We need a bridge inspection drone: a four-rotor aircraft that carries one steadied camera along girders, piers and the underside of decks. It's for bridge inspection firms, whose crews now hire lifts and close lanes to get these pictures. Plan on 60 a year, sold as a mid-priced tool. We're a small machining and 3D-printing shop. We can't lay up laminates, and moulds won't pay back at this volume.

The camera is fixed: 0.45 kg with its lens, body 100 wide, 68 high and 40 mm deep, lens 56 across and 37 long, 1/4-20 tripod thread, 12 V and 5 W. In a level hover it must look straight up and straight down. It should also turn at least 40 degrees to each side, and hold the horizon while the aircraft leans 30 degrees. Aim for 4.8 kg ready to fly and 22 minutes of hover with 15% left in the battery. The crews' chargers are for 22.2 V packs, and they keep up if hover draws about 600 W. Full thrust should be at least 1.8 times the weight, for gusts around piers. Across the turning rotors it may measure 1.5 m at most, to pass between girders.

Satellite reception drops out under a deck, so it must still know how far the structure is above, ahead and below. Expect summer sun on our dark blue paint (the skin gets to 80 C), dust, and water dripping from joints. A foot that catches in a drifting landing sees about 20 N sideways. Crews swap batteries without tools, and the pilot must tell front from tail from below. There has to be a way to stop the rotors that doesn't depend on the flight computer.

The designer's answer:

## What the camera and the clock ask for

Two demands set the layout. The camera must see straight up, and the aircraft must hover for 22 minutes on 600 W. That takes 600 × 22/60 = 220 Wh, or 259 Wh with 15% held back. A pack of 24 cells, six in series and four in parallel, holds 22.2 V × 12 Ah = 266 Wh and weighs 1.28 kg. Three in parallel would save 0.28 kg but hover for only about 18 minutes.

The load cases are 27 N of thrust at each motor, 20 N sideways at a foot, and the camera's weight with the aircraft leaning.

## A camera that sees the deck

A camera under the belly looks into its own aircraft when it turns up. A second one on the roof would add a second gimbal, about a kilogram. So one camera hangs ahead of the nose. Its tilt axis lies 188 mm ahead of the centre and the nose ends at 166, so the upward line of sight clears the shell by 22 mm, and by about 15 mm at the ends of pan.

This loads the nose. The turning head, about 1.05 kg centred 165 mm ahead, gives 173 kg·mm. The battery, centred 74 mm behind, returns 95. The power board, computer and radio housing also go aft. What remains shifts the centre of mass forward by an estimated 15 mm, and the front rotors carry it.

## Rotors and width

The motors stand on a 900 mm diagonal with 432 mm (17 inch) propellers. That measures 1.33 m across the discs and leaves about 200 mm between neighbouring tips. Hover power goes roughly with the inverse of diameter, so 15 inch propellers would need about 680 W. Twenty inch ones would turn within about 90 mm of the upward line of sight, against about 125.

At an estimated 5.3 kg each rotor lifts 13 N. The ideal power is 4 × 78 = 312 W, so 600 W assumes 52% overall efficiency. Each motor takes at most 150 W; at 80% efficiency and an estimated 4,000 rpm that is 0.29 N m, against 0.35 rated. Full thrust is about twice the hover's and needs about 0.6, which is the motor's peak. The 4114 motors are bought balanced, with the propeller directly on the bell, so there is no gearing.

## Arms and centre frame

Two 2 mm plates of 6061 stand 30 mm apart, with four milled root blocks between them. Each block grips an 18 × 15 mm carbon tube in two slit rings. With 27 N acting 363 mm from the grip, the tube sees 9.8 N m on a section modulus of 296 mm³, or 33 MPa. An aluminium tube of the same size would add about 130 g over four arms.

Turned plugs bonded into the tube ends keep the clamps from crushing them. A slot in each plug meets a pin, which fixes the motor's angle. The arms rise 8 degrees, which lifts the motors 54 mm further above the camera. The plates are laser cut; the lower one's dowel holes and slots are then milled, because they set the arms' direction.

The pods are milled, red in front and black at the tail, with work lights behind clear lenses. The colours, with white legs in front and black ones behind, tell the pilot which way the aircraft points.

## Landing on thin legs

Each leg is a 6 mm pultruded carbon rod in line with its motor. With 20 N at the foot's sole, 224 mm below the ferrule's end, it sees 4.5 N m, or 212 MPa, against more than 1,000 in bending for such rod. The ferrule is turned in 7075 and screws into the pod, so a crew can change a leg. With roll level, the tilting camera stays about 66 mm above level ground.

## Three axes without gears

Geared servos have backlash, which shows in a close picture. Three hollow-shaft brushless motors drive pan, roll and tilt directly.

- **Pan:** the head's mass lies an estimated 37 mm off the axis, so 1 g sideways takes 0.38 N m against 0.4. This is the gimbal's thinnest margin, so the head's mass and centre have to be measured before the motor is settled.
- **Roll:** the yoke and camera weigh 8.2 N, so 0.2 N m holds an offset of 24 mm. The actual offset is estimated at under 5 mm.
- **Tilt:** the camera's centre sits within 2 mm of the axis, which takes 0.58 kg × 9.81 × 2 mm = 0.011 N m against 0.12.

The tilt axis runs in its motor's bearings on one side and a 686 bearing on the other. The 686's outer ring slides 0.5 mm, so the two sides can't load each other endwise. Two dowels place each yoke arm on the yoke bar, one in a round hole and one in a slot. In two round holes with 0.02 mm of play they would fit only if their spacing agreed within 0.02 mm.

Hard stops stand at 46, 33 and 92 degrees, and the controller stays one degree inside them. With the roll stop at 36 and the head fully panned, the yoke's raised end would clear the chin cover by an estimated 2 mm, less than the 3 mm that the soft mounts can move, so a gust could make it touch. At 33 it clears by about 5 mm.

Four silicone mounts of 4 N/mm carry the gimbal, about 1.2 kg. Its vertical mode is near 18 Hz, so under a tenth of the 67 Hz hover vibration passes that way. Two posts with washers catch the gimbal if a mount tears.

## Shells without moulds

Canopy, hull and chin cover are printed in a resin with a heat deflection above 100 C, because the paint reaches 80. Walls are 1.5 mm, and metal sleeves take the screw forces. The parting line lies at the height where the arms pass through, so each shell closes around half a tube. The hull comes off behind a seam while the gimbal stays on. The radio housing and its lid, the sensor bracket, the encoder caps and the battery latch are nylon powder prints, which need no tooling. The radio housing must also let signals through.

## Power, sensing and the stop

At full thrust the four speed controllers take 4 × 24 A and the rest 3 A. That makes 99 A, through a 100 A slow fuse and a 120 A plug. Three laser sensors look up, ahead and down. The arming button and the receiver's stop output lie in series with the speed controllers' hardware enable, past the flight controller.

Motor and light leads run inside the arms. The gimbal's thin leads pass through the 8 mm bores of its shafts. Outside the shells, the video lead hangs in a free loop to the nose, and the battery's two leads loop round to their plug at the tail.

## Building and servicing it

The lower plate takes speed controllers, root blocks and power board, then the finished arms. The upper plate closes the frame, and electronics, battery tray and gimbal follow. Hull, canopy, legs and propellers come last. Leads to the canopy have plugs and enough slack to lift it 100 mm. The battery slides in from the tail until a thumb latch catches.

## Check against the brief

- **Mass, 4.8 kg:** missed. The estimate is 5.3 kg. Laminate plates and shells would be lighter, but the shop can't make them. No cheap change takes out 0.5 kg, so before release the buyer must decide whether 5.3 kg is acceptable; the hover and thrust below are reckoned at that mass.
- **Hover, 22 minutes at 600 W:** 266 Wh × 0.85 / 600 W gives 22.6 minutes; to be tested.
- **22.2 V pack, camera's thread and 12 V supply:** met.
- **Thrust, 1.8 times the weight:** 108 N against 52 N is 2.1 at the estimated mass; to be tested.
- **Width, 1.5 m:** met, 1.33 m.
- **Camera, straight up and down:** met in a level hover, with 91 degrees usable each way. Upward, the nose enters the picture about 20 degrees behind the line of sight, and sooner with the camera panned, so wide shots need cropping.
- **Pan, 40 degrees:** met, 45 usable.
- **Horizon at 30 degrees of lean:** met in travel, 32 usable in roll; pan torque in gusts to be tested.
- **Foot, 20 N:** met in the rod, 212 MPa. Not shown for the ferrule's stud: 4.9 N m at its 3.9 mm neck opens the flange unless about 3.1 kN of preload, or 262 MPa, holds it shut. A tightening torque must be set for that and proved, or the stud made thicker.
- **Range sensing, separate stop, battery change without tools, front from tail:** met, by three 12 m lasers, the hardware enable, the thumb latch and the colours of pods and legs.
- **Heat:** not shown for the shells, since heat deflection is a short-time figure: a grade of resin has to be named and its creep at 80 C checked; how warm the battery and electronics get under them is to be tested. **Dust and drips:** to be tested; the computer and the gimbal controller are coated but the shells have air openings. The power board, the encoder and light boards and the camera's motion sensor have no coating yet and need one first.
- **Price:** not costed; bought parts and shop hours at 60 a year have to be added up.

design.py (build123d, millimetres) builds the pieces and their assembly, and ends with product, the parts list, where each made piece names the folder of its shop programs. Its other words: bodies: what moves as one, the first standing still; joins: how the copies of a body hold; joints: a tree, each at 0 in the pose drawn; stops: copies that meet at the end of a range; cables: drawn only; order: each copy with the way it comes from, and how far; show: about six seconds of the product at work; limbs: a latch, tab or flap that bends as part of its piece; yearly: how many are made in a year; spec: the ratings, loads, sizes and flows of such a product; drives: what moves each axis; tools: tool points with their payload; balances: it walks, flies, swims or balances. Part 1 of 3:

FILE: design.py
"""Bridge inspection quadcopter: four direct-drive rotors on rising tube arms, and a three-axis camera gimbal under the nose (-x)."""

import functools
import math

from build123d import *


# Layout
DIAGONAL = 900
DIHEDRAL, MOTOR_LEAN = 8, 3  # the arms rise outward; motor and leg lean inward at the top
AZIMUTHS = (135, 225, 315, 45)  # rotors 1 to 4: front right, front left, rear left, rear right
BLADE_ANGLES = (56, 104, 122, 11)
SPINS = (1, -1, 1, -1)  # counterclockwise from above is positive
FRAME_Z, FRAME_GAP, PLATE_T = 205, 30, 2  # middle of the two centre plates
LOWER_Z, UPPER_Z = FRAME_Z - FRAME_GAP / 2 - PLATE_T, FRAME_Z + FRAME_GAP / 2
RISE = math.tan(math.radians(DIHEDRAL))
CLEAR = {2.5: 2.9, 3: 3.4}  # clearance holes
CLINCH_HOLE, STUD, TAPPING_PILOT = 4.2, (3, 6), 2.3
LEAD_IN, BEARING_PLAY, JOURNAL_PRESS = 0.3, 0.02, 0.006
DOWEL_PRESS, DOWEL_PLAY = 0.015, 0.02  # ISO 2338 pins in reamed holes
SLOT_PLAY, SLOT_TRAVEL = 0.04, 1  # the second dowel of a pair stands in a slot that points at the first: its room across and along
HEADS = {("ISO4762", 2.5): (4.5, 2.5, 2), ("ISO4762", 3): (5.5, 3, 2.5), ("ISO7380", 2.5): (4.7, 1.4, 1.5), ("ISO7380", 3): (5.7, 1.65, 2),
         ("TAPPING", 2.9): (5.5, 2.4, 2)}  # across, high, key

# Arms: carbon tube with a bonded plug in each end; a pin in the root block and one in the pod key the plugs' slots
TUBE_D, TUBE_WALL, TUBE_L, TUBE_PLAY = 18, 1.5, 371, 0.04
PLUG_L, PLUG_HEAD, PLUG_BORE, PLUG_PLAY = 38, 6, 12, 0.2
KEY_D, KEY_SLOT, KEY_REACH = 3, (3.05, 5), 2.5  # the slot's width and depth; how far the pin stands into the bore
ROOT_R, ROOT_W, ROOT_SPINE, ROOT_CORNER, ROOT_BOLT = 66, 33, 3, 3, 12.5
ROOT_RINGS, ROOT_FILLET, ROOT_TAP, ROOT_SLIT = ((-23, -11), (12, 21)), 6.5, 8, 5  # the rings' faces from the block's middle; y of the slits' ends
ROOT_DOWELS, ROOT_DOWEL_L = (-16.5, 16.5), 8  # they place the block on the lower plate, and the inner one keys the arm
POD_Z = FRAME_Z + (DIAGONAL / 2 - ROOT_R) * RISE

# Motor pod; its origin is where the arm's axis meets the motor's
POD_D, POD_TOP, POD_BOTTOM, POD_FILLET = 50, 9, -15, 4.5
POD_CAVITY, POD_DECK, POD_POST, POD_POST_TAP = 46, 2.5, 10, 13
POST_ROOT = (18, 3)  # it spreads the leg's bending into the deck
NECK_TILT = DIHEDRAL - MOTOR_LEAN
NECK_R, NECK_END, NECK_ROOT, NECK_SEAT = 11.2, -58, -30, -25
ROOT_SEAT, POD_KEY, POD_KEY_L = NECK_SEAT - TUBE_L - 2 * PLUG_HEAD, -27.5, 6  # along the arm
SHOULDER_W, LUG_Y, LUG_R, LUG_END = 23, 13.5, 5.5, -33
PINCH_X, PINCH_SEAT, PINCH_BORE = (-53, -44), -4.5, 6
SLIT_W, SLIT_SAW, SLIT_END = 1, 32, (-42, 24.5)  # the end is the saw's centre
LENS_D, LENS_T = 47.4, 2
LIGHT_D, LIGHT_Z, LIGHT_BORE, LIGHT_SCREW, LIGHT_BOSS, LIGHT_TAP = 45, -8, 11.5, 19, 7, 6
LIGHT_NOTCH, LIGHT_SOCKET = (-19.5, 7), -10.5  # centre and width of the notch for the lead; x of its socket
BOARD_T = 1.6

# Legs: pultruded carbon rod, whose first bending mode, near 135 Hz, lies above the rotors' 100 Hz
LEG_D, LEG_L, LEG_THREAD = 6, 235, 5
FERRULE_D, FERRULE_TIP, FERRULE_L = 10, 8, 20
FERRULE_FLOOR, FERRULE_STUD, FERRULE_BORE, FERRULE_RELIEF = 4, 11, 6.1, (3.9, 1.6)
FERRULE_FLANGE, FERRULE_FLATS = (14, 3), 12  # it bears on the pod's post and keeps the lens in
FOOT_D, FOOT_GRIP, FOOT_SOLE = 8, 20, 5.3

# Rotor motor 4114, bought complete and balanced; z = 0 is its mounting face
BASE_D, BASE_T, BASE_PILOT, BASE_PILOT_H = 46, 4, 14, 1
MOTOR_PCD, LEAD_R, LEAD_HOLE = 25, 15.5, 10  # four M3 on a 25 circle
HUB_COLLAR, HUB_TOP = 18, 22.5
STATOR_D, STATOR_H, STATOR_Z, STATOR_BORE, SLOTS, POLES = 41, 14, 6.5, 15, 24, 22
SHAFT_D, SHAFT_ENDS, SHAFT_PLAY = 4, (-0.5, 33), 0.06  # its bearings are not drawn
RING_D, RING_Z = 47, (5, 24)
RING_BORE, POLE_W, TOOTH_W = 44.4, 4, 1.6  # the iron behind the magnets; the width of a magnet and of a stator tooth
BELL_SKIRT, BELL_FOOT, BELL_CEILING, BELL_RIM, BELL_TOP, BELL_SEAT = 42, 20.7, 23, 25, 28, 20
WINDOWS, WINDOW_R, SPOKE_W, WINDOW_CORNER = 6, (11.5, 19.5), 4, 1.8

# Propeller 17 x 5.8 inch: 4 mm pilot, two M3 12 apart
PROP_D, PROP_PITCH, PROP_HUB, PROP_HUB_H, PROP_SCREWS, PROP_PLATE = 432, 147, 24, 6, 12, 22
BLADE = ((9, 14, 4.4), (18, 17, 4.2), (32, 26, 3.8), (52, 37, 3.4), (78, 42, 3), (110, 39, 2.6), (145, 32, 2.1), (180, 23, 1.6), (205, 15, 1.2), (PROP_D / 2, 7, 0.8))  # radius, chord, thickness
AEROFOIL = ((-0.5, -0.05), (-0.15, 0.35), (0.2, 0.5), (0.44, 0.28), (0.5, 0), (0.44, -0.28), (0.2, -0.45), (-0.15, -0.38), (-0.5, -0.3))

WAIST = ((-76, 48.5), (-51.5, 73), (51.5, 73), (92, 66))  # half outline of both plates
LOWER_ENDS = (((-85, 29),), ((118, 48), (147, 23)))
UPPER_ENDS = (((-151, 31), (-126, 48)), ((120, 46),))
LOWER_WINDOWS = ((0, 0, 34, 76), (-39, 0, 16, 32), (114, 22, 28, 16))  # x, y, length, width, each on both sides
UPPER_WINDOWS = ((0, 37, 32, 18), (72, 0, 36, 64), (-62, 0, 18, 52), (-103, 0, 16, 26), (36, 0, 12, 24), (0, 0, 32, 18))
ROOT_WINDOW = (18, 28)  # in both plates, between a root block's two rings
PILLARS = ((-80, 25), (112, 42))
SHELL_SCREWS = ((-76, 36), (-33, 66), (86, 59))  # from below, the first pair holds the chin cover
ESC, ESC_R, ESC_SCREWS = (48, 24, 9), 63, 36
POWER_BOARD, POWER_X, BOARD_LIFT = (68, 70), 113, 10
POWER_HOLES = ((-15, 30), (29, 17.5))  # from the board's middle; the rear pair also holds the battery socket
SOCKET_PINS, SUPPLY_PINS, SUPPLY_Y = 21, -27, (23.4, 7.8, -7.8, -23.4)  # the battery socket and the four XT30 on the board
MAIN_PINS, XT30_PINS, XT30_LEGS = (14, 4.4), (5, 1.9), (11, 1, 5)  # apart, hole; the legs stand this far from the pins
MAIN_PLUG, XT30, SOCKET_EAR = (24, 11), (10.2, 5.2), (8, 3)  # across, high
SOCKET_L, PLUG_BODY, PLUG_NOSE, XT30_L = 24, 22, 10, 26  # the sockets' lengths count from their pins
PLUG_GRIP = 0.04
PLUG_Z = LOWER_Z + PLATE_T + BOARD_LIFT + BOARD_T  # underside of the battery's socket and plug
POWER_SOCKETS = {"light 1": (8, 30.5), "light 2": (-6, -30.5), "light 3": (2, -30.5), "light 4": (16, 30.5), "gimbal": (-3.5, 29.5), "radio": (10, -30.5),
                 "controller": (29.5, -27.7), "computer": (29.5, 27.3)}
CONTROLLER, PAD_T = (54, 39, 16), 3
COMPUTER, COMPUTER_AT, COMPUTER_HOLES = (85, 56), (68, 6), (58, 49)  # the middle of its holes
COMPUTER_PORTS, PORT_Z = (-18, 0, 18), 6  # network and USB sockets, from the board's middle and its top
USB_PLUG, CAMERA_PLUG = ((12, 4.5, 9), (18, 8, 14)), ((6.5, 2.5, 5), (11, 7, 9))  # nose and body of an angled plug: along its lead, across, deep
VIDEO_RADIO, VIDEO_RADIO_AT, VIDEO_RADIO_SCREWS = (56, 20, 14), (3, -60), 44  # the upper plate is its heat sink
CANOPY_SOCKET = (0, 58)  # on the upper plate, for the radio housing's harness
DRIVER, DRIVER_X, DRIVER_HOLES = 38, -62, 30.5  # gimbal controller
RANGER, RANGER_SCREWS, RANGER_EAR = (15, 30, 16), 40, 2.5
RANGER_UP_X, RANGER_UP_H, RANGER_DOWN_X, RANGER_FRONT = -34, 40, -24, (-134, 232)
PANE, PANE_HOLE, PANE_GAP, PANE_FRAME = (19, 35, 1), (14, 30), 2.5, (24, 39)  # the gap lies between a sensor and its pane's seat
BRACKET_T, BRACKET_FOOT, BRACKET_SCREWS = 8, 18, 22

# Battery in its tray
BATTERY, BATTERY_END, BATTERY_Z = (160, 68, 55), 154, 129
BATTERY_NOSE, BATTERY_GRIP = 3, (10, 36, 9)  # the chamfer that leads it in; the finger recess in its end
SIDE_PAD, SIDE_PAD_Z, SIDE_SQUEEZE = (130, 12, 2), 140, 0.3  # felt
TRAY_T, TRAY_W, TRAY_END, TRAY_STOP = 1, BATTERY[1] + 2 * (SIDE_PAD[2] - SIDE_SQUEEZE), 144, (56, 16)
TRAY_TABS, TRAY_TAB_W, TRAY_SCREW_Y, TRAY_REACH = (8, 99), 16, 45, 51
TRAY_WINDOWS, TRAY_WINDOW_L = (28, 72, 116), 30
BATTERY_PAD, BUMPER, BUMPER_SQUEEZE = (120, 20, 5), (26, 12), 1  # the pad is squeezed to 3.5 and wedges the battery
LINER, LINER_X = (144, 66, 0.5), 72  # above and below the battery
TRAY_SIDE_WINDOW, TRAY_FLOOR_WINDOW, TRAY_FLOOR_XS = (162, 28), 44, (26, 62)  # middle and height; width; places
TRAY_X, TRAY_Z = BATTERY_END - BATTERY[0] - PAD_T + BUMPER_SQUEEZE, BATTERY_Z - LINER[2] - TRAY_T  # the stop's face, the floor's underside
TRAY_FRONT = TRAY_X + 4
LATCH_L, LATCH_ROOT, LATCH_W, LATCH_T, LATCH_TAB, LATCH_SWING = 52, 24, 50, 3, 17, 6
LATCH_BARBS, LATCH_STEP, LATCH_TIP_W = (3, 5.5), 4, 20  # the taller barb, this far behind the first, catches a battery that is not quite home
LATCH_X, LATCH_STUDS, LATCH_SEAT = BATTERY_END - LATCH_L - LATCH_ROOT, (6, 19), (9.5, 2.5)  # the studs count from its front; the nuts' recess, and what it leaves

RIM_Z, SHELL_X, SHELL_L, SHELL_W, SHELL_WALL, PLAN_FULLNESS = 212, 1, 334, 184, 1.5, 2.2
CANOPY_DOME, HULL_DOME = (68, 2.5, 0), (-35, 3.5, 7)  # height, fullness, rake to the tail
KEEL = ((196, -62, 53, 42), (170, -54, 51, 42), (148, -43, 48, 42), (133, -33, 45, 41.5), (125, -24, 41, 39), (120, -12, 31, 30))  # battery bay: z, nose, half width, half width at the tail
KEEL_END, CHIN_HOLE, PLUG_NOTCH, LATCH_NOTCH = 148, 56, 28, 122
CHIN_X, CHIN_GAP = -69.5, 0.6  # the hull comes off behind this seam while the gimbal stays on
COLLAR_D, COLLAR_END, ARM_HOLE = 26, 121, 19.5
WELL_D, WELL_BORE, WELL_FLOOR, DECK_T = 10, 6.6, 3.5, 2.5
LIMITER, LIMITER_HOLE = (5, 3.2), 5.15  # a metal sleeve in each well's floor takes its screw's force
PEDESTAL, PEDESTAL_X, PEDESTAL_SCREWS, DECK_HOLE = (92, 54), 73, (70, 34), (38, 12)  # under the radio housing
RADIO_BOX, RADIO_BOX_X, RADIO_BOX_Z, LID_T, LID_SCREWS = (123, 76, 27), 83, 281, 2, (112, 65)
PANEL_Z, BUTTON_Y, ANTENNA_Y = 14, -20, (5, 23)
BUTTON_D, ANTENNA_THREAD = 12, 6.35  # M12 x 0.75; SMA, 1/4-36 UNS
BUTTON_L, ANTENNA_L, BOX_BOSS = 18, 9, 7
WHIPS = (28, 18)  # the 2.4 and the 5.8 GHz antenna turn down behind the housing
RECEIVERS = {"satellite": ((70, 0), (34, 34, 12)), "control": ((80, 26.5), (30, 14, 7))}  # place, size
VIDEO_PORT = (-139, -50, 232, 226)  # x, y, z, heading
PORT_BOSS, PORT_THREAD = (16, 7), 8  # M8 connector
BAY_VENTS, SIDE_VENTS = (8, 0, 12, 5), (-16, 68, 10, 5)  # cooling air in: first x, y, pitch, count
REAR_OUTLET, SIDE_OUTLET = (274, 30, 6), (91, 276, 28, 4)  # in the pedestal's walls, under the housing's eaves: (x,) z, length, height

# Gimbal; a joint's frame has its origin on the stator's face and z toward the axis board
PAN_X, PAN_Z, ROLL_Z, YOKE_X, TILT_X = -128, 194, 117, -121, -188  # the camera stands ahead of the nose, to look straight up
TILT_Y, IDLER_Y = -74, 77
PAN_MOTOR, BIG_MOTOR, SMALL_MOTOR, BELL_END = (46.5, 31), (46.5, 21.5), (42, 21), 5.4  # diameter, height; the end wall of the bell
PAN_STOP, ROLL_STOP, TILT_STOP = 46, 33, 92  # degrees each way to the hard stops
WALL_T, SEAT_D, ROTOR_DISC, LINK_W = 6, 46, 36, 28
STATOR_PCD, ROTOR_PCD, STATOR_PILOT, ROTOR_PILOT, PILOT_H, PILOT_PLAY = 20, 24, 14, 12, 1.5, 0.03
SEAT_POCKET, SEAT_POCKET_H, SEAT_LEAD = 29, 2.5, (10.8, 5.2)  # the lead's hole passes the motor's plug
CAP_H = 13
AXIS_BOARD, AXIS_BORE, AXIS_LEAD, CAP_SCREW, CAP_SEAT = 41, 16.4, (14, 5.5), 17, 8
CAP_ROOM = CAP_H - 3  # the harness lies this far above the wall, under the cap
AXIS_SOCKETS = {"harness": (-14.6, 0), "motor": (10.3, -10.3)}
HOLLOW_SHAFT, MAGNET, MAGNET_Z = (10, 8), (15, 10, 5), WALL_T - 0.4  # the bore passes the harness's plugs
BUSH_PLAY = 0.1  # for the glue
POST_SCREWS, END_TAP, HEAD_BORE = 16, 8, (6.5, 2.5)
LINK_SCREWS, LINK_DOWELS, LINK_DOWEL, DOWEL_SUNK = 10, 21, (2.5, 8), 5  # each butt joint between the tilt axis's bearings
POST_L, POST_LEAD = PAN_Z - PAN_MOTOR[1] - WALL_T - ROLL_Z, (30, 10)
PAN_REACH = YOKE_X + BIG_MOTOR[1] + WALL_T / 2 - PAN_X
PAN_PIN, PAN_SLOT_W, CHIN_SLOT_W = (5, 45), 8, 14  # a pin on the pan arm runs in a slot of the base
ROLL_STOP_R, STOP_POST_D = 28.5, 6  # two pillars on the roll post meet the yoke bar's edge
TILT_PIN, TILT_PIN_R, TILT_PIN_OUT = (3, 8), 12, 3.1  # a pin in the idler's hub runs between two in its housing
YOKE_REACH, YOKE_OVERHANG = YOKE_X - WALL_T - TILT_X, 0.5
YOKE_WINDOWS, YOKE_WINDOW_H, ARM_WINDOW = ((-69, -48), (-44, -24), (24, 46), (50, 72)), 19, (25, 49)
CHEEK_T, CRADLE_W, CRADLE_DROP, CRADLE_DEPTH, CRADLE_X = 3, 109, 31, 32, 8
CAMERA_SLOT, FLOOR_WINDOW = (22, 6.8), (10, 42)  # 1/4-20 UNC screw; the windows' ends
CRADLE_Y = TILT_Y + SMALL_MOTOR[1] + CHEEK_T + CRADLE_W / 2
FLOOR_Z = -CRADLE_DROP - WALL_T  # from the tilt axis
IDLER_L = IDLER_Y - (CRADLE_Y + CRADLE_W / 2 + CHEEK_T)
IDLER_BEARING, IDLER_WEB, IDLER_WALL, IDLER_FLANGE, IDLER_STEM = (6, 13, 5), 6, 1, (30, 5), 8  # 686ZZ
IDLER_FLOAT = 0.5  # the outer ring slides in its seat, so only the motor holds the cradle endwise
IDLER_HOLES = (29, 9)  # circle and size of two holes that lighten the web
CUP_L, CUP_THROAT, IDLER_SEAT_Z = IDLER_L - 1.5, 11, -IDLER_WEB
CAMERA, CAMERA_X, CAMERA_Y, CAMERA_LENS = (40, 100, 68), 13, 6.5, (56, 37)
CAMERA_FACE, TRIPOD = CAMERA_X - CAMERA[0] / 2, (CRADLE_X + 2, CAMERA_Y, -CRADLE_DROP)
CAMERA_PORTS = ((21, 21), (21, 30))  # x and z of the supply and the video socket, outside the cheek
MOTION_SENSOR, MOTION_SENSOR_Z = (18, 10, 2.2), -23  # on the cheek, beside the camera
MOUNT_PLACES, SAFETY_PLACE = ((-144, 26), (-95, 36)), (-120, 42)  # the front pair stands as near the camera as the nose allows
MOUNT_D, MOUNT_PLATE, MOUNT_BOSS, MOUNT_TAP, MOUNT_H = 12, 1, 5, 4.5, UPPER_Z - PAN_Z - WALL_T  # M3
SAFETY_HOLE, SAFETY_WASHER, SAFETY_L = 12, 16, 25  # the washers end the mounts' travel, and catch the gimbal if they tear
SAFETY_Z = UPPER_Z - SAFETY_L - PLATE_T  # the washers' underside
BASE_ARM_T, BASE_OUTLINE = PLATE_T, ((-24, 15), (-21, 30), (3, 52), (14, 52), (39, 41), (39, 10))  # half of it, from the pan axis

UP = (Align.CENTER, Align.CENTER, Align.MIN)
DOWN = (Align.CENTER, Align.CENTER, Align.MAX)


def both_sides(points):
    return [(x, side * y) for x, y in points for side in (1, -1)]


def bolt_circle(pcd, count=4, start=45):
    return [(pcd / 2 * math.cos(a), pcd / 2 * math.sin(a)) for a in (math.radians(start + 360 * k / count) for k in range(count))]


def grid(length, width, x=0):
    return both_sides([(x - length / 2, width / 2), (x + length / 2, width / 2)])


def row(x, y, pitch, count):
    return [(x + k * pitch, y) for k in range(count)]


def turned_by(angle, x, y):
    a = math.radians(angle)
    return x * math.cos(a) - y * math.sin(a), x * math.sin(a) + y * math.cos(a)


def half_section(points):
    """A turned piece's half section from (radius, z) corners."""
    with BuildSketch(Plane.XZ) as section:
        Polygon(*points, align=None)
    return section.sketch


def discs(points, d, z=0):
    with BuildSketch(Plane.XY.offset(z)) as sketch:
        with Locations(*points):
            Circle(d / 2)
    return sketch.sketch


def dowel_slots(pairs, d):
    """For the second dowel of each pair: it clocks the piece about the first, whatever their distance."""
    with BuildSketch() as sketch:
        for (x0, y0), (x1, y1) in pairs:
            with Locations((x1, y1)):
                SlotCenterToCenter(SLOT_TRAVEL, d + SLOT_PLAY, rotation=math.degrees(math.atan2(y1 - y0, x1 - x0)))
    return sketch.sketch


def lead_in(d, z, inward):
    """The chamfer at the mouth of a bore, which runs from z upward (1) or downward (-1)."""
    with BuildPart() as cone:
        revolve(half_section([(0, z), (d / 2 + LEAD_IN, z), (d / 2, z + inward * LEAD_IN), (0, z + inward * LEAD_IN)]), Axis.Z)
    return cone.part


RING_XS = [sum(ring) / 2 for ring in ROOT_RINGS]
SPINE_HOLES, PINCH_HOLES = ([(x, side * ROOT_BOLT) for x in RING_XS] for side in (-1, 1))
ROOT_PINS = [(x, 0) for x in ROOT_DOWELS]
SPINE_BOLTS, PINCH_BOLTS, PLATE_DOWELS = ([turned_by(a, ROOT_R + x, y) for a in AZIMUTHS for x, y in points] for points in (SPINE_HOLES, PINCH_HOLES, ROOT_PINS))
CLAMP_BOLTS = SPINE_BOLTS + PINCH_BOLTS
PLATE_PAIRS = list(zip(PLATE_DOWELS[::2], PLATE_DOWELS[1::2]))  # the inner dowel in a hole, the outer in a slot
ESC_ANGLES = [a + 45 for a in AZIMUTHS]
ESC_HOLES = [turned_by(a, ESC_R, side * ESC_SCREWS / 2) for a in ESC_ANGLES for side in (1, -1)]
POWER_POSTS = [(POWER_X + x, y) for x, y in both_sides(POWER_HOLES)]
SOCKET_HOLES = both_sides([(SOCKET_PINS, MAIN_PINS[0] / 2)])
SUPPLY_HOLES = [(SUPPLY_PINS, y + side * XT30_PINS[0] / 2) for y in SUPPLY_Y for side in (1, -1)]
SUPPLY_LEGS = [(SUPPLY_PINS - XT30_LEGS[2], y + side * XT30_LEGS[0] / 2) for y in SUPPLY_Y for side in (1, -1)]
TRAY_SCREWS = both_sides([(x, TRAY_SCREW_Y) for x in TRAY_TABS])
COMPUTER_POSTS = [(COMPUTER_AT[0] + x, COMPUTER_AT[1] + y) for x, y in grid(*COMPUTER_HOLES)]
RADIO_HOLES = [(side * VIDEO_RADIO_SCREWS / 2, 0) for side in (1, -1)]
RADIO_SCREWS = [(VIDEO_RADIO_AT[0] + x, VIDEO_RADIO_AT[1]) for x, _ in RADIO_HOLES]
DRIVER_POSTS = grid(DRIVER_HOLES, DRIVER_HOLES, DRIVER_X)
RANGER_EARS = both_sides([(0, RANGER_SCREWS / 2)])
UP_POSTS, DOWN_POSTS = ([(x, y) for _, y in RANGER_EARS] for x in (RANGER_UP_X, RANGER_DOWN_X))
BRACKET_HOLES = both_sides([(RANGER_FRONT[0] + BRACKET_FOOT - 5, BRACKET_SCREWS / 2)])
CAP_HOLES = both_sides([(0, CAP_SCREW)])
LIGHT_HOLES = both_sides([(0, LIGHT_SCREW)])
PROP_HOLES = both_sides([(0, PROP_SCREWS / 2)])
POST_PAIR, LINK_PAIR, DOWEL_PAIR = ((apart / 2, -apart / 2) for apart in (POST_SCREWS, LINK_SCREWS, LINK_DOWELS))
PAN_ARM_HOLES = [(PAN_REACH, y) for y in POST_PAIR]
YOKE_HOLES, YOKE_DOWELS = ([(y, z) for y in (TILT_Y - WALL_T / 2, IDLER_Y + WALL_T / 2) for z in pair] for pair in (LINK_PAIR, DOWEL_PAIR))
CHEEK_SCREWS, CHEEK_DOWELS = ([(CRADLE_X + x, FLOOR_Z + WALL_T / 2) for x in pair] for pair in (LINK_PAIR, DOWEL_PAIR))
CHEEK_PAIR = CHEEK_DOWELS[::-1]  # the front dowel, under the tilt axis, in a hole, the rear one in a slot
ROLL_STOPS = both_sides([turned_by(90 - ROLL_STOP - math.degrees(math.asin((LINK_W + STOP_POST_D) / 2 / ROLL_STOP_R)), ROLL_STOP_R, 0)])
TILT_STOPS = both_sides([turned_by(TILT_STOP + 2 * math.degrees(math.asin(TILT_PIN[0] / 2 / TILT_PIN_R)), TILT_PIN_R, 0)])
MOUNTS, SAFETY_POSTS = both_sides(MOUNT_PLACES), both_sides([SAFETY_PLACE])
MOUNT_HOLES, SAFETY_HOLES = ([(x - PAN_X, y) for x, y in points] for points in (MOUNTS, SAFETY_POSTS))
LATCH_HOLES = [(LATCH_X + x, 0) for x in LATCH_STUDS]


# Rotor motor

def make_motor_base():
    bore, hub, pilot = (SHAFT_D + SHAFT_PLAY) / 2, STATOR_BORE / 2, (BASE_PILOT - PILOT_PLAY) / 2
    with BuildPart() as base:
        revolve(half_section([(bore, HUB_TOP), (hub, HUB_TOP), (hub, STATOR_Z), (HUB_COLLAR / 2, STATOR_Z), (HUB_COLLAR / 2, BASE_T), (BASE_D / 2 - 0.5, BASE_T), (BASE_D / 2, BASE_T - 0.5),
                              (BASE_D / 2, 0.5), (BASE_D / 2 - 0.5, 0), (pilot, 0), (pilot, LEAD_IN - BASE_PILOT_H), (pilot - LEAD_IN, -BASE_PILOT_H), (bore, -BASE_PILOT_H)]), Axis.Z)
        extrude(discs(bolt_circle(MOTOR_PCD), 3), BASE_T, mode=Mode.SUBTRACT)
        extrude(discs(bolt_circle(2 * LEAD_R, start=0), LEAD_HOLE), BASE_T, mode=Mode.SUBTRACT)
    return base.part


def bell_windows():
    with BuildSketch() as windows:
        Circle(WINDOW_R[1])
        Circle(WINDOW_R[0], mode=Mode.SUBTRACT)
        with PolarLocations(RING_D / 4, WINDOWS, 90):
            Rectangle(RING_D / 2, SPOKE_W, mode=Mode.SUBTRACT)
        fillet(windows.vertices(), WINDOW_CORNER)
    return windows.sketch


def make_motor_bell():
    with BuildPart() as bell:
        revolve(half_section([(SHAFT_D / 2, BELL_TOP), (SHAFT_D / 2, BELL_CEILING), (BELL_SKIRT / 2, BELL_CEILING), (BELL_SKIRT / 2, BELL_FOOT), (RING_BORE / 2, BELL_FOOT),
                              (RING_BORE / 2, RING_Z[1]), (RING_D / 2, RING_Z[1]), (RING_D / 2, BELL_RIM), (BELL_SEAT / 2, BELL_TOP)]), Axis.Z)
        extrude(bell_windows(), BELL_TOP, mode=Mode.SUBTRACT)
        extrude(discs(PROP_HOLES, 3), BELL_TOP, mode=Mode.SUBTRACT)
    return bell.part


def make_motor_shaft():
    with BuildPart() as shaft:
        with Locations((0, 0, SHAFT_ENDS[0])):
            Cylinder(SHAFT_D / 2, SHAFT_ENDS[1] - SHAFT_ENDS[0], align=UP)
        chamfer(shaft.edges().filter_by(GeomType.CIRCLE), LEAD_IN)
    return shaft.part


def make_stator_core():
    with BuildPart() as core:
        with BuildSketch(Plane.XY.offset(STATOR_Z)):
            Circle(STATOR_D / 2)
            Circle(STATOR_D / 2 - 1.1, mode=Mode.SUBTRACT)
            with PolarLocations(STATOR_D / 2, SLOTS, 180 / SLOTS):
                Rectangle(4, 1.3, mode=Mode.SUBTRACT)
            with PolarLocations(15, SLOTS):
                Rectangle(9.6, TOOTH_W)
            Circle(11)
            Circle(STATOR_BORE / 2, mode=Mode.SUBTRACT)
        extrude(amount=STATOR_H)
    return core.part


def make_stator_windings():
    with BuildPart() as windings:
        for k in range(SLOTS):
            x, y = turned_by(360 * k / SLOTS, 12.2, 0)
            with BuildSketch(Plane(origin=(x, y, STATOR_Z + STATOR_H / 2), x_dir=(0, 0, 1), z_dir=(x, y, 0))):
                SlotOverall(STATOR_H + 3.4, TOOTH_W + 1.5)
                Rectangle(STATOR_H, TOOTH_W, mode=Mode.SUBTRACT)
        extrude(amount=6.6)
        revolve(half_section([(11.4, STATOR_Z - 1.3), (12.8, STATOR_Z - 1.3), (12.8, STATOR_Z - 0.4), (11.4, STATOR_Z - 0.4)]), Axis.Z)  # the wires from coil to coil
    return windings.part


def make_magnet_ring():
    with BuildPart() as ring:
        with BuildSketch(Plane.XY.offset(RING_Z[0])):
            Circle(RING_D / 2)
            Circle(RING_BORE / 2, mode=Mode.SUBTRACT)
        extrude(amount=RING_Z[1] - RING_Z[0])
        with BuildSketch(Plane.XY.offset(STATOR_Z)):
            with PolarLocations(STATOR_D / 2 + 1.35, POLES):
                Rectangle(2, POLE_W)
        extrude(amount=STATOR_H)
    return ring.part


def bearing_ring(size, outer):
    bore, d, width = size
    land, shield = bore / 2 + 0.16 * (d - bore), d / 2 - 0.11 * (d - bore)
    section = [(land + 0.05, 0.3), (shield, 0.3), (shield, 0), (d / 2, 0), (d / 2, width), (shield, width), (shield, width - 0.3), (land + 0.05, width - 0.3)]
    with BuildPart() as ring:
        revolve(half_section(section if outer else [(bore / 2, 0), (land, 0), (land, width), (bore / 2, width)]), Axis.Z)
    return ring.part


def sleeve(d, bore, length):
    with BuildPart() as part:
        Cylinder(d / 2, length, align=UP)
        Hole(bore / 2)
    return part.part


@functools.cache
def dowel(d, length):
    with BuildPart() as pin:
        Cylinder(d / 2, length, align=UP)
        chamfer(pin.edges().filter_by(GeomType.CIRCLE), d / 10)
    return pin.part


def propeller(spin):
    """Two twisted blades of constant pitch that flatten into the hub; the blades lie along x."""
    with BuildPart() as blade:
        for r, chord, thick in BLADE:
            twist = min(math.degrees(math.atan(PROP_PITCH / (2 * math.pi * r))), 0.6 * (r - BLADE[0][0]))
            points = [Vector(turned_by(spin * twist, spin * chord * u, thick * v)) + Vector(spin * (BLADE[0][1] - chord) / 10, PROP_HUB_H / 2) for u, v in AEROFOIL]
            with BuildSketch(Plane.YZ.offset(r)):
                with BuildLine():
                    add(Edge.make_spline(points, parameters=list(range(len(points)))))
                    Line(points[-1], points[0])
                make_face()
        loft()
    with BuildPart() as prop:
        Cylinder(PROP_HUB / 2, PROP_HUB_H, align=UP)
        with PolarLocations(0, 2):
            add(blade.part)
        extrude(discs([(0, 0)], SHAFT_D + 0.04), PROP_HUB_H, mode=Mode.SUBTRACT)
        extrude(discs(PROP_HOLES, 3.2), PROP_HUB_H, mode=Mode.SUBTRACT)
    return prop.part


def make_propeller_plate():
    with BuildPart() as plate:
        with BuildSketch():
            Circle(PROP_PLATE / 2)
            add(discs(PROP_HOLES, CLEAR[3]), mode=Mode.SUBTRACT)
        extrude(amount=PLATE_T)
    return plate.part


# Arm, pod and leg

def make_arm_tube():
    return sleeve(TUBE_D, TUBE_D - 2 * TUBE_WALL, TUBE_L)


def plug_outline():
    """Outside, from the tip to the head's end."""
    r, head = TUBE_D / 2 - TUBE_WALL - PLUG_PLAY / 2, TUBE_D / 2 - 0.01
    return [(r - 0.5, PLUG_L), (r, PLUG_L - 0.5), (r, 0), (head, 0), (head, 0.5 - PLUG_HEAD), (head - 0.5, -PLUG_HEAD)]


def make_tube_plug():
    """A tube's two plugs are bonded in a jig that holds their slots in line."""
    with BuildPart() as plug:
        revolve(half_section(plug_outline() + [(PLUG_BORE / 2, -PLUG_HEAD), (PLUG_BORE / 2, PLUG_L)]), Axis.Z)
        with Locations((0, 0, -PLUG_HEAD)):
            Box(TUBE_D, *KEY_SLOT, align=(Align.MAX, Align.CENTER, Align.MIN), mode=Mode.SUBTRACT)
    return plug.part


ROOT_FLOOR = ROOT_SEAT + (DIAGONAL / 2 - ROOT_R) / math.cos(math.radians(DIHEDRAL))  # the seat's floor, along the arm from the block's middle


def root_plan():
    (inner, start), (end, outer) = ROOT_RINGS
    with BuildSketch() as plan:
        with Locations(((inner + outer) / 2, 0)):
            Rectangle(outer - inner, ROOT_W)
        with Locations(((start + end) / 2, ROOT_SPINE)):
            Rectangle(end - start, ROOT_W, mode=Mode.SUBTRACT)
        fillet(plan.vertices().filter_by(lambda v: abs(v.Y) < ROOT_W / 2 - 0.1), ROOT_FILLET)
        fillet(plan.vertices().filter_by(lambda v: abs(v.Y) > ROOT_W / 2 - 0.1), ROOT_CORNER)
    return plan.sketch


def make_root_block():
    """Two slit rings on a spine; the origin is on the tube's axis, midway between the plates."""
    half, across = FRAME_GAP / 2, Plane(Rot(0, -DIHEDRAL, 0) * Plane.YZ.offset(ROOT_FLOOR).location)
    with BuildPart() as root:
        extrude(root_plan(), half, both=True)
        extrude(across * discs([(0, 0)], TUBE_D + TUBE_PLAY), 2 * FRAME_GAP, mode=Mode.SUBTRACT)
        chamfer(root.faces().sort_by(Axis.X)[-1].inner_wires()[0].edges(), LEAD_IN)
        extrude(across * discs([(0, 0)], PLUG_BORE), -PLUG_HEAD, mode=Mode.SUBTRACT)
        for x, y in PINCH_HOLES:
            with Locations((x, ROOT_SLIT, x * RISE)):
                Box(ROOT_W / 2, ROOT_W, SLIT_W, align=(Align.CENTER, Align.MIN, Align.CENTER), mode=Mode.SUBTRACT)
            extrude(discs([(x, y)], CLEAR[3], x * RISE), FRAME_GAP, mode=Mode.SUBTRACT)
            extrude(discs([(x, y)], 3, x * RISE), -FRAME_GAP, mode=Mode.SUBTRACT)
        extrude(discs(SPINE_HOLES, 3, half), -ROOT_TAP, mode=Mode.SUBTRACT)
        extrude(discs(SPINE_HOLES, 3, -half), ROOT_TAP, mode=Mode.SUBTRACT)
        extrude(discs(ROOT_PINS, KEY_D - DOWEL_PRESS, -half), half - 4, mode=Mode.SUBTRACT)
    return root.part


NECK = Rot(0, -NECK_TILT, 0)  # x along the arm


def pod_plan():
    with BuildSketch() as plan:
        Circle(POD_D / 2)
        Rectangle(2 - NECK_END, SHOULDER_W, align=(Align.MAX, Align.CENTER))
        with Locations((LUG_END, 0)):
            Rectangle(LUG_END - NECK_END + 2, LUG_Y + LUG_R + 0.5, align=(Align.MAX, Align.MIN))
        fillet(plan.vertices().filter_by(lambda v: LUG_END - 0.1 < v.X < 0 and abs(abs(v.Y) - SHOULDER_W / 2) < 0.1), POD_FILLET)
    return plan.sketch


def neck_section():
    """Seen along the arm: a collar with the pinch lug on one side."""
    lean = math.degrees(math.acos((NECK_R - LUG_R) / LUG_Y))
    x, y = turned_by(lean, 1, 0)
    with BuildSketch() as section:
        with BuildLine():
            ThreePointArc((NECK_R * x, NECK_R * y), (-NECK_R, 0), (NECK_R * x, -NECK_R * y))
            ThreePointArc((LUG_Y + LUG_R * x, LUG_R * y), (LUG_Y + LUG_R, 0), (LUG_Y + LUG_R * x, -LUG_R * y))
            for side in (1, -1):
                Line((NECK_R * x, side * NECK_R * y), (LUG_Y + LUG_R * x, side * LUG_R * y))
        make_face()
    return section.sketch


def pod_cavity(bosses):
    with BuildSketch() as cavity:
        Circle(POD_CAVITY / 2)
        if bosses:
            r, apart = POD_CAVITY / 2 - POD_FILLET, LIGHT_BOSS / 2 + POD_FILLET  # each boss blends into the wall
            y = (r**2 - apart**2 + LIGHT_SCREW**2) / (2 * LIGHT_SCREW)
            x = math.sqrt(r**2 - y**2)
            with PolarLocations(0, 2):
                Polygon((0, LIGHT_SCREW), (x, y), (2 * x, 2 * y), (-2 * x, 2 * y), (-x, y), align=None, mode=Mode.SUBTRACT)
            add(discs(LIGHT_HOLES, LIGHT_BOSS), mode=Mode.SUBTRACT)
            add(discs(grid(2 * x, 2 * y), 2 * POD_FILLET))
        Circle(POD_POST / 2, mode=Mode.SUBTRACT)
    return cavity.sketch


def make_motor_pod():
    across = lambda x: Plane(NECK * Plane.YZ.offset(x).location)
    with BuildPart() as pod:
        with Locations((0, 0, POD_BOTTOM)):
            Box(2 * POD_D, 2 * POD_D, POD_TOP - POD_BOTTOM, align=UP)
        split(bisect_by=across(NECK_ROOT))
        extrude(across(NECK_END) * neck_section(), NECK_ROOT - NECK_END, dir=across(0).z_dir)
        extrude(pod_plan(), POD_D, both=True, mode=Mode.INTERSECT)
        extrude(Pos(0, 0, LIGHT_Z) * pod_cavity(True), POD_TOP - POD_DECK - LIGHT_Z, mode=Mode.SUBTRACT)
        extrude(Pos(0, 0, POD_BOTTOM) * pod_cavity(False), LIGHT_Z - POD_BOTTOM, mode=Mode.SUBTRACT)
        extrude(discs([(0, 0)], POST_ROOT[0], POD_TOP - POD_DECK), -POST_ROOT[1])
        with BuildSketch(Plane.XY.offset(POD_BOTTOM)):
            Circle(LENS_D / 2 + 0.15)
            Circle(POD_POST / 2, mode=Mode.SUBTRACT)
        extrude(amount=LENS_T, mode=Mode.SUBTRACT)
        extrude(discs([(0, 0)], LEG_THREAD, POD_BOTTOM), POD_POST_TAP, mode=Mode.SUBTRACT)
        extrude(discs(LIGHT_HOLES, 2.5, LIGHT_Z), LIGHT_TAP, mode=Mode.SUBTRACT)
        extrude(discs([(0, 0)], BASE_PILOT, POD_TOP), -BASE_PILOT_H - 0.2, mode=Mode.SUBTRACT)
        extrude(discs(bolt_circle(MOTOR_PCD), CLEAR[3], POD_TOP), -POD_DECK, mode=Mode.SUBTRACT)
        extrude(discs([(-LEAD_R, 0)], LEAD_HOLE, POD_TOP), -POD_DECK, mode=Mode.SUBTRACT)
        extrude(across(NECK_END) * discs([(0, 0)], TUBE_D + TUBE_PLAY), NECK_SEAT - NECK_END, mode=Mode.SUBTRACT)
        extrude(across(NECK_SEAT) * discs([(0, 0)], PLUG_BORE), 7, mode=Mode.SUBTRACT)
        add([lead_in(BASE_PILOT, POD_TOP, -1), across(NECK_END) * lead_in(TUBE_D, 0, 1)], mode=Mode.SUBTRACT)
        with BuildSketch(Plane(NECK)):
            with Locations((SLIT_END[0] - SLIT_SAW / 2, SLIT_END[1])):
                SlotCenterToCenter(SLIT_SAW, SLIT_SAW)
        extrude(amount=SLIT_W / 2, both=True, mode=Mode.SUBTRACT)
        pinch = [(x, LUG_Y) for x in PINCH_X]
        extrude(NECK * discs(pinch, 3), NECK_R, mode=Mode.SUBTRACT)
        extrude(NECK * discs(pinch, CLEAR[3]), -NECK_R, mode=Mode.SUBTRACT)
        extrude(NECK * discs(pinch, PINCH_BORE, PINCH_SEAT), -NECK_R, mode=Mode.SUBTRACT)
        extrude(NECK * discs([(POD_KEY, 0)], KEY_D - DOWEL_PRESS), POD_BOTTOM, mode=Mode.SUBTRACT)
    return pod.part


def make_lens():
    return sleeve(LENS_D, POD_POST + 0.4, LENS_T)


def make_light_board():
    with BuildPart() as board:
        with BuildSketch():
            Circle(LIGHT_D / 2)
            Circle(LIGHT_BORE / 2, mode=Mode.SUBTRACT)
            with Locations((LIGHT_NOTCH[0] - 5, 0)):
                SlotCenterToCenter(10, LIGHT_NOTCH[1], mode=Mode.SUBTRACT)
            add(discs(LIGHT_HOLES, 2.7), mode=Mode.SUBTRACT)
        extrude(amount=BOARD_T)
    return board.part


def ferrule_stud():
    r, relief = LEG_THREAD / 2, FERRULE_RELIEF[0] / 2
    return [(r - 0.6, FERRULE_STUD), (r, FERRULE_STUD - 0.6), (r, FERRULE_RELIEF[1]), (relief, FERRULE_RELIEF[1]), (relief, 0), (FERRULE_FLANGE[0] / 2, 0)]


def ferrule_socket():
    return [(FERRULE_TIP / 2, -FERRULE_L), (FERRULE_TIP / 2, -FERRULE_L / 2), (FERRULE_D / 2, -FERRULE_FLANGE[1]), (FERRULE_FLANGE[0] / 2, -FERRULE_FLANGE[1])]


def make_leg_ferrule():
    r = FERRULE_BORE / 2
    with BuildPart() as ferrule:
        revolve(half_section([(0, FERRULE_STUD), *ferrule_stud(), *ferrule_socket()[::-1], (r + LEAD_IN, -FERRULE_L), (r, LEAD_IN - FERRULE_L), (r, -FERRULE_FLOOR), (0, -FERRULE_FLOOR)]), Axis.Z)
        Box(2 * FERRULE_FLATS, FERRULE_FLATS, 3 * FERRULE_L, mode=Mode.INTERSECT)
    return ferrule.part


def make_leg():
    with BuildPart() as leg:
        Cylinder(LEG_D / 2, LEG_L, align=DOWN)
    return leg.part


def make_foot():
    with BuildPart() as foot:
        with Locations((0, 0, -FOOT_SOLE)):
            Cylinder(FOOT_D / 2, FOOT_SOLE + FOOT_GRIP, align=UP)
        fillet(foot.edges().sort_by(Axis.Z)[0], FOOT_D / 2 - 0.1)
        Cylinder(LEG_D / 2 - 0.1, FOOT_GRIP, align=UP, mode=Mode.SUBTRACT)
    return foot.part


# Centre frame

def centre_plate(ends, windows, holes):
    half = [*ends[0], *WAIST, *ends[1]]
    with BuildPart() as plate:
        with BuildSketch() as sketch:
            Polygon(*[(x, -y) for x, y in half], *half[::-1], align=None)
            fillet(sketch.vertices(), 6)
            for x, y, length, width in windows:
                with Locations(*{(x, y), (x, -y)}):
                    RectangleRounded(length, width, 5, mode=Mode.SUBTRACT)
            with PolarLocations(ROOT_R, len(AZIMUTHS), AZIMUTHS[-1]):
                RectangleRounded(*ROOT_WINDOW, 5, mode=Mode.SUBTRACT)
            for d, points in holes:
                add(discs(points, d), mode=Mode.SUBTRACT)
        extrude(amount=PLATE_T)
    return plate.part


def make_lower_plate():
    with BuildPart() as plate:
        add(centre_plate(LOWER_ENDS, LOWER_WINDOWS, [(CLEAR[3], CLAMP_BOLTS + both_sides(PILLARS) + POWER_POSTS + DOWN_POSTS), (CLEAR[2.5], ESC_HOLES),
                                                    (CLINCH_HOLE, both_sides(SHELL_SCREWS) + TRAY_SCREWS), (KEY_D + DOWEL_PLAY, PLATE_DOWELS[::2])]))
        extrude(dowel_slots(PLATE_PAIRS, KEY_D), PLATE_T, mode=Mode.SUBTRACT)
    return plate.part


def make_upper_plate():
    return centre_plate(UPPER_ENDS, UPPER_WINDOWS, [(CLEAR[3], CLAMP_BOLTS + both_sides(PILLARS) + DRIVER_POSTS + UP_POSTS + SAFETY_POSTS + BRACKET_HOLES + MOUNTS), (CLEAR[2.5], RADIO_SCREWS),
                                                   (CLINCH_HOLE, both_sides(SHELL_SCREWS) + COMPUTER_POSTS), (PORT_THREAD + 0.3, [CANOPY_SOCKET])])


def bent_strip(points):
    """The section of sheet along a line of corners, bent at a radius of one thickness."""
    with BuildSketch() as strip:
        with BuildLine():
            FilletPolyline(*points, radius=1.5 * TRAY_T)
            offset(amount=TRAY_T / 2, side=Side.BOTH, kind=Kind.ARC)
        make_face()
    return strip.sketch


def floor_windows(shift=0):
    with BuildSketch() as windows:
        with Locations(*[(x + shift, 0) for x in TRAY_FLOOR_XS]):
            RectangleRounded(TRAY_WINDOW_L, TRAY_FLOOR_WINDOW, 5)
    return windows.sketch


def make_battery_tray():
    half, floor, top = (TRAY_W + TRAY_T) / 2, TRAY_Z + TRAY_T / 2, LOWER_Z - TRAY_T / 2
    with BuildPart() as tray:
        hat = bent_strip([(-TRAY_REACH - 2, top), (-half, top), (-half, floor), (half, floor), (half, top), (TRAY_REACH + 2, top)])
        extrude(Plane.YZ.offset(TRAY_FRONT) * hat, TRAY_END - TRAY_FRONT, dir=(1, 0, 0))
        stop = bent_strip([(TRAY_FRONT + 2, floor), (TRAY_X - TRAY_T / 2, floor), (TRAY_X - TRAY_T / 2, TRAY_Z + TRAY_STOP[1] + 2)])
        extrude(Plane.XZ * stop, TRAY_STOP[0] / 2, both=True)
        with Locations((TRAY_X, 0, TRAY_Z + TRAY_STOP[1])):
            Box(4, TRAY_STOP[0], 4, align=UP, mode=Mode.SUBTRACT)
        with BuildSketch(Plane.XY.offset(LOWER_Z)):  # all of the flanges but their tabs
            Rectangle(4 * TRAY_END, 4 * TRAY_REACH)
            with Locations(*[(x, 0) for x in TRAY_TABS]):
                Rectangle(TRAY_TAB_W, 2 * TRAY_REACH, mode=Mode.SUBTRACT)
        extrude(amount=-4 * TRAY_T, mode=Mode.SUBTRACT)
        extrude(discs(TRAY_SCREWS, CLEAR[3] + 0.4, LOWER_Z), -TRAY_T, mode=Mode.SUBTRACT)
        with BuildSketch(Plane.XZ):
            with Locations(*[(x, TRAY_SIDE_WINDOW[0]) for x in TRAY_WINDOWS]):
                RectangleRounded(TRAY_WINDOW_L, TRAY_SIDE_WINDOW[1], 5)
        extrude(amount=TRAY_W, both=True, mode=Mode.SUBTRACT)
        extrude(Pos(0, 0, TRAY_Z) * floor_windows(), TRAY_T, mode=Mode.SUBTRACT)
        extrude(discs(LATCH_HOLES, STUD[0], TRAY_Z), TRAY_T, mode=Mode.SUBTRACT)
    return tray.part


def make_battery_pad():
    return block(BATTERY_PAD, 3)


def make_side_pad():
    return block(SIDE_PAD, 3)


def make_sensor_pane():
    return block(PANE, 5)


def make_battery_bumper():
    """It presses the battery against the latch."""
    return block((*BUMPER, PAD_T))


def make_battery_liner():
    with BuildPart() as liner:
        add(block(LINER, 3))
        extrude(floor_windows(-LINER_X), LINER[2], mode=Mode.SUBTRACT)
    return liner.part


def make_controller_pad():
    return block((CONTROLLER[0] - 4, CONTROLLER[1] - 4, PAD_T), 3)


def make_battery_latch():
    """A leaf under the tray; its two barbs stand behind the battery, and a thumb presses the ramp down."""
    barb, catch, tip, low = BATTERY_END, BATTERY_END + LATCH_STEP, BATTERY_END + LATCH_TAB, TRAY_Z - LATCH_T
    first, second = (BATTERY_Z + height for height in LATCH_BARBS)
    with BuildPart() as latch:
        with BuildSketch(Plane.XZ):
            Polygon((LATCH_X, low), (tip, low), (tip, TRAY_Z), (catch + 1.5, second), (catch, second), (catch, first), (barb, first), (barb, TRAY_Z), (LATCH_X, TRAY_Z), align=None)
        extrude(amount=LATCH_W / 2, both=True)
        with BuildSketch(Plane.XY.offset(low)):
            side = [(LATCH_X, LATCH_W / 2), (LATCH_X + 2 * LATCH_ROOT, LATCH_W / 2), (barb - 2, LATCH_TIP_W / 2), (tip, LATCH_TIP_W / 2)]
            Polygon(*[(x, -y) for x, y in side], *side[::-1], align=None)
        extrude(amount=second - low, mode=Mode.INTERSECT)
        fillet(latch.edges().filter_by(Axis.Z).group_by(Axis.X)[-1], 1.5)
        extrude(discs(LATCH_HOLES, CLEAR[3], TRAY_Z), -LATCH_T, mode=Mode.SUBTRACT)
        extrude(discs(LATCH_HOLES, LATCH_SEAT[0], TRAY_Z - LATCH_SEAT[1]), -LATCH_T, mode=Mode.SUBTRACT)
    return latch.part


def make_sensor_bracket():
    x, z = RANGER_FRONT
    floor = UPPER_Z + PLATE_T
    with BuildPart() as bracket:
        with Locations((x, 0, floor)):
            Box(BRACKET_T, RANGER_SCREWS + 8, z - floor + 5, align=(Align.MIN, Align.CENTER, Align.MIN))
            Box(BRACKET_FOOT, BRACKET_SCREWS + 9, 8, align=(Align.MIN, Align.CENTER, Align.MIN))
        fillet(bracket.edges().filter_by(Axis.X).group_by(Axis.Z)[-1], 3)
        extrude(discs(BRACKET_HOLES, TAPPING_PILOT, floor), 8, mode=Mode.SUBTRACT)
        extrude(Plane.YZ.offset(x) * discs([(y, z) for _, y in RANGER_EARS], TAPPING_PILOT), BRACKET_T, mode=Mode.SUBTRACT)
        extrude(Plane.YZ.offset(x) * discs([(0, z + 3)], 8), BRACKET_FOOT, mode=Mode.SUBTRACT)  # the sensor's lead
    return bracket.part


def make_power_board():
    with BuildPart() as board:
        with BuildSketch():
            RectangleRounded(*POWER_BOARD, 4)
            for points, d in ((both_sides(POWER_HOLES), 3.2), (SOCKET_HOLES, MAIN_PINS[1]), (SUPPLY_HOLES, XT30_PINS[1]), (SUPPLY_LEGS, XT30_LEGS[1])):
                add(discs(points, d), mode=Mode.SUBTRACT)
        extrude(amount=BOARD_T)
    return board.part


# Shells

def oval(z, inset=0.0, size=1.0, shift=0.0):
    """The body's plan, drawn in by inset and then shrunk to size."""
    full = lambda v: math.copysign(abs(v) ** (2 / PLAN_FULLNESS), v)
    points = [Vector(SHELL_X + shift + size * (SHELL_L / 2 - inset) * full(x), size * (SHELL_W / 2 - inset) * full(y), z) for x, y in bolt_circle(2, 24, 7.5)]
    return Face(Wire([Edge.make_spline(points, periodic=True)]))


@functools.cache
def dome(height, fullness, rake, inset=0.0):
    """The solid between the rim and the crown of the canopy, or the chin of the hull."""
    levels = []
    for rise in (0, 0.2, 0.4, 0.58, 0.73, 0.85, 0.93, 0.975, 0.995):
        levels.append(oval(RIM_Z + rise * (height - math.copysign(inset, height)), inset, (1 - rise**fullness) ** (1 / fullness), rake * rise**2))
    with BuildPart() as body:
        loft(levels)
    return body.part

@functools.cache
def keel(inset=0.0):
    """The battery bay under the hull, with a round bow and a flat transom."""
    levels = []
    for k, (z, nose, wide, tail) in enumerate(KEEL):
        low = k / (len(KEEL) - 1)
        z, nose, wide, tail = z + inset * low**4 + 4 * inset * (k == 0), nose + inset, wide - inset, tail - inset
        side = [(KEEL_END - inset, tail), (115, wide - 0.35 * (wide - tail)), (70, wide), (nose + 50, wide - 0.5), (nose + 24, 0.93 * wide), (nose + 7, 0.6 * wide)]
        points = [Vector(x, y, z) for x, y in [*side, (nose, 0), *[(x, -y) for x, y in side[::-1]]]]
        spline = Edge.make_spline(points, parameters=[0, 33, 78, 150, 177, 201, 230, 259, 283, 310, 382, 427, 460])
        levels.append(Face(Wire([spline, Edge.make_line(points[-1], points[0])])))
    with BuildPart() as body:
        loft(levels)
    return body.part


def arm_at(azimuth):
    return Rot(0, 0, azimuth) * Pos(DIAGONAL / 2, 0, POD_Z) * Rot(0, -DIHEDRAL, 0)


def across_arm(azimuth, r):
    """The plane square to an arm at that distance from the centre."""
    return Plane(arm_at(azimuth) * Plane.YZ.offset((r - DIAGONAL / 2) / math.cos(math.radians(DIHEDRAL))).location)


def collars(side):
    with BuildPart() as part:
        for azimuth in AZIMUTHS:
            with BuildSketch(across_arm(azimuth, COLLAR_END)):
                Circle(COLLAR_D / 2)
        extrude(amount=-25)
        split(bisect_by=Plane.XY.offset(RIM_Z), keep=Keep.TOP if side > 0 else Keep.BOTTOM)
    return part.part


def arm_notches(side):
    """Room for the tubes, open toward the rim."""
    with BuildPart() as part:
        for azimuth in AZIMUTHS:
            with BuildSketch(across_arm(azimuth, COLLAR_END + 5)):
                with Locations((0, -5 * side)):
                    SlotCenterToCenter(10, ARM_HOLE, rotation=90)
        extrude(amount=-34)
    return part.part


def slots(places, length, width, angle, z):
    with BuildSketch(Plane.XY.offset(z)) as sketch:
        with Locations(*places):
            SlotOverall(length, width, rotation=angle)
    return sketch.sketch


def window(size, corner, plane):
    with BuildSketch(plane) as sketch:
        RectangleRounded(*size[:2], corner)
    return sketch.sketch


def arc_slot(width, angle, z):
    """About the pan axis, where the pan arm's pin runs."""
    with BuildSketch(Plane.XY.offset(z)) as slot:
        with BuildLine():
            arc = CenterArc((0, 0), PAN_REACH, -angle, 2 * angle)
        SlotArc(arc, width)
    return slot.sketch


SENSOR_ROOM = (RANGER[0] + 3, RANGER[1] + 3)
UP_PANE = Plane(origin=(RANGER_UP_X, 0, UPPER_Z + PLATE_T + RANGER_UP_H + RANGER[2] + PANE_GAP))
FRONT_PANE = Plane(origin=(RANGER_FRONT[0] - RANGER[2] - PANE_GAP, 0, RANGER_FRONT[1]), x_dir=(0, 0, 1), z_dir=(1, 0, 0))
PORT = Plane(origin=VIDEO_PORT[:3], x_dir=(0, 0, -1), z_dir=(*turned_by(VIDEO_PORT[3], 1, 0), 0)).offset(PORT_BOSS[1] / 2)


def make_canopy():
    outside, room, seat = dome(*CANOPY_DOME), dome(*CANOPY_DOME, SHELL_WALL), UPPER_Z + PLATE_T
    screws = both_sides(SHELL_SCREWS)
    with BuildPart() as wells:
        extrude(discs(screws, WELL_D, seat), CANOPY_DOME[0])
        extrude(window((PANE[0] + 1, PANE[1] + 1), 5.5, FRONT_PANE), -20)
        add(dome(*CANOPY_DOME, SHELL_WALL / 2), mode=Mode.INTERSECT)
    with BuildPart() as canopy:
        add([outside, collars(1)])
        with BuildSketch(Plane.XY.offset(RADIO_BOX_Z)):
            with Locations((PEDESTAL_X, 0)):
                RectangleRounded(*PEDESTAL, 12)
        extrude(amount=-30)
        add(room, mode=Mode.SUBTRACT)
        with BuildSketch(Plane.XY.offset(RADIO_BOX_Z - DECK_T)):
            with Locations((PEDESTAL_X, 0)):
                RectangleRounded(PEDESTAL[0] - 4, PEDESTAL[1] - 4, 10)
        extrude(amount=-30, mode=Mode.SUBTRACT)
        add(wells.part)
        extrude(PORT * discs([(0, 0)], PORT_BOSS[0]), -PORT_BOSS[1] - 1)
        extrude(PORT * discs([(0, 0)], PORT_THREAD + 0.3), -20, mode=Mode.SUBTRACT)
        extrude(discs(screws, WELL_BORE, seat + WELL_FLOOR), CANOPY_DOME[0], mode=Mode.SUBTRACT)
        extrude(discs(screws, LIMITER_HOLE, seat), WELL_FLOOR, mode=Mode.SUBTRACT)
        extrude(discs(grid(*PEDESTAL_SCREWS, PEDESTAL_X), CLEAR[3], RADIO_BOX_Z), -4, mode=Mode.SUBTRACT)
        extrude(discs([(DECK_HOLE[0], 0)], DECK_HOLE[1], RADIO_BOX_Z), -4, mode=Mode.SUBTRACT)
        add(arm_notches(1), mode=Mode.SUBTRACT)
        extrude(window(PANE_FRAME, 7, UP_PANE), -4.5)
        extrude(window(SENSOR_ROOM, 4, UP_PANE.offset(-SHELL_WALL)), -5, mode=Mode.SUBTRACT)
        extrude(window(PANE_HOLE, 4, UP_PANE), -5, mode=Mode.SUBTRACT)
        extrude(window(PANE_HOLE, 4, FRONT_PANE), -20, mode=Mode.SUBTRACT)
        with BuildSketch(Plane.YZ.offset(PEDESTAL_X + PEDESTAL[0] / 2)):
            with Locations((0, REAR_OUTLET[0])):
                SlotOverall(*REAR_OUTLET[1:])
        extrude(amount=3, both=True, mode=Mode.SUBTRACT)
        with BuildSketch(Plane.XZ):
            with Locations(SIDE_OUTLET[:2]):
                SlotOverall(*SIDE_OUTLET[2:])
        extrude(amount=PEDESTAL[1], both=True, mode=Mode.SUBTRACT)
        with Locations((KEEL_END + 20, 0, PLUG_Z + MAIN_PLUG[1] + 2)):
            Box(40, PLUG_NOTCH, 10, align=DOWN, mode=Mode.SUBTRACT)
    return canopy.part


@functools.cache
def belly():
    """The lower shell, from which hull and chin cover are cut."""
    seats = ((both_sides(SHELL_SCREWS), LOWER_Z), (SAFETY_POSTS, SAFETY_Z))
    with BuildPart() as wells:
        for screws, z in seats:
            extrude(discs(screws, WELL_D, z), -20)
        add(dome(*HULL_DOME, SHELL_WALL / 2), mode=Mode.INTERSECT)
    with BuildPart() as lip:  # it stands inside the canopy's rim
        extrude(oval(RIM_Z - 3, SHELL_WALL / 2), 2.7, dir=(0, 0, 1))
        extrude(oval(RIM_Z - 0.3, SHELL_WALL + 0.4), 3.3, dir=(0, 0, 1))
        extrude(oval(RIM_Z - 3, SHELL_WALL + 1.8), 6, dir=(0, 0, 1), mode=Mode.SUBTRACT)
    with BuildPart() as hull:
        add([dome(*HULL_DOME), keel(), collars(-1)])
        add(dome(*HULL_DOME, SHELL_WALL), mode=Mode.SUBTRACT)
        add(keel(SHELL_WALL), mode=Mode.SUBTRACT)
        add([wells.part, lip.part])
        for screws, z in seats:
            extrude(discs(screws, WELL_BORE, z - WELL_FLOOR), -20, mode=Mode.SUBTRACT)
            extrude(discs(screws, LIMITER_HOLE, z), -WELL_FLOOR, mode=Mode.SUBTRACT)
        add(arm_notches(-1), mode=Mode.SUBTRACT)
        extrude(discs([(PAN_X, 0)], CHIN_HOLE, RIM_Z - 8), -30, mode=Mode.SUBTRACT)
        extrude(Pos(PAN_X, 0) * arc_slot(CHIN_SLOT_W, PAN_STOP, LOWER_Z), -20, mode=Mode.SUBTRACT)
        with Locations((KEEL_END - 6, 0, BATTERY_Z - 1.5)):  # the battery's way in, with a notch for the latch
            Box(40, TRAY_W + 3, BATTERY[2] + 3, align=(Align.MIN, Align.CENTER, Align.MIN), mode=Mode.SUBTRACT)
        with Locations((LATCH_NOTCH, 0, KEEL[-1][0] - 1)):
            Box(40, LATCH_W + 2, 10, align=(Align.MIN, Align.CENTER, Align.MIN), mode=Mode.SUBTRACT)
        with Locations((KEEL_END + 20, 0, PLUG_Z - 2)):
            Box(40, PLUG_NOTCH, 20, align=UP, mode=Mode.SUBTRACT)
        extrude(window(SENSOR_ROOM, 4, Plane(origin=(RANGER_DOWN_X, 0, KEEL[-1][0] - 1))), 24, mode=Mode.SUBTRACT)
        extrude(slots(row(*BAY_VENTS), 40, 4, 90, KEEL[-1][0] - 1), 5, mode=Mode.SUBTRACT)  # cooling air in
        extrude(slots(both_sides(row(*SIDE_VENTS)), 18, 4, 90, LOWER_Z), -20, mode=Mode.SUBTRACT)
    return hull.part


def make_hull():
    with BuildPart() as hull:
        add(belly())
        split(bisect_by=Plane.YZ.offset(CHIN_X + CHIN_GAP / 2), keep=Keep.TOP)
    return hull.part


def make_chin_cover():
    with BuildPart() as chin:
        add(belly())
        split(bisect_by=Plane.YZ.offset(CHIN_X - CHIN_GAP / 2), keep=Keep.BOTTOM)
    return chin.part
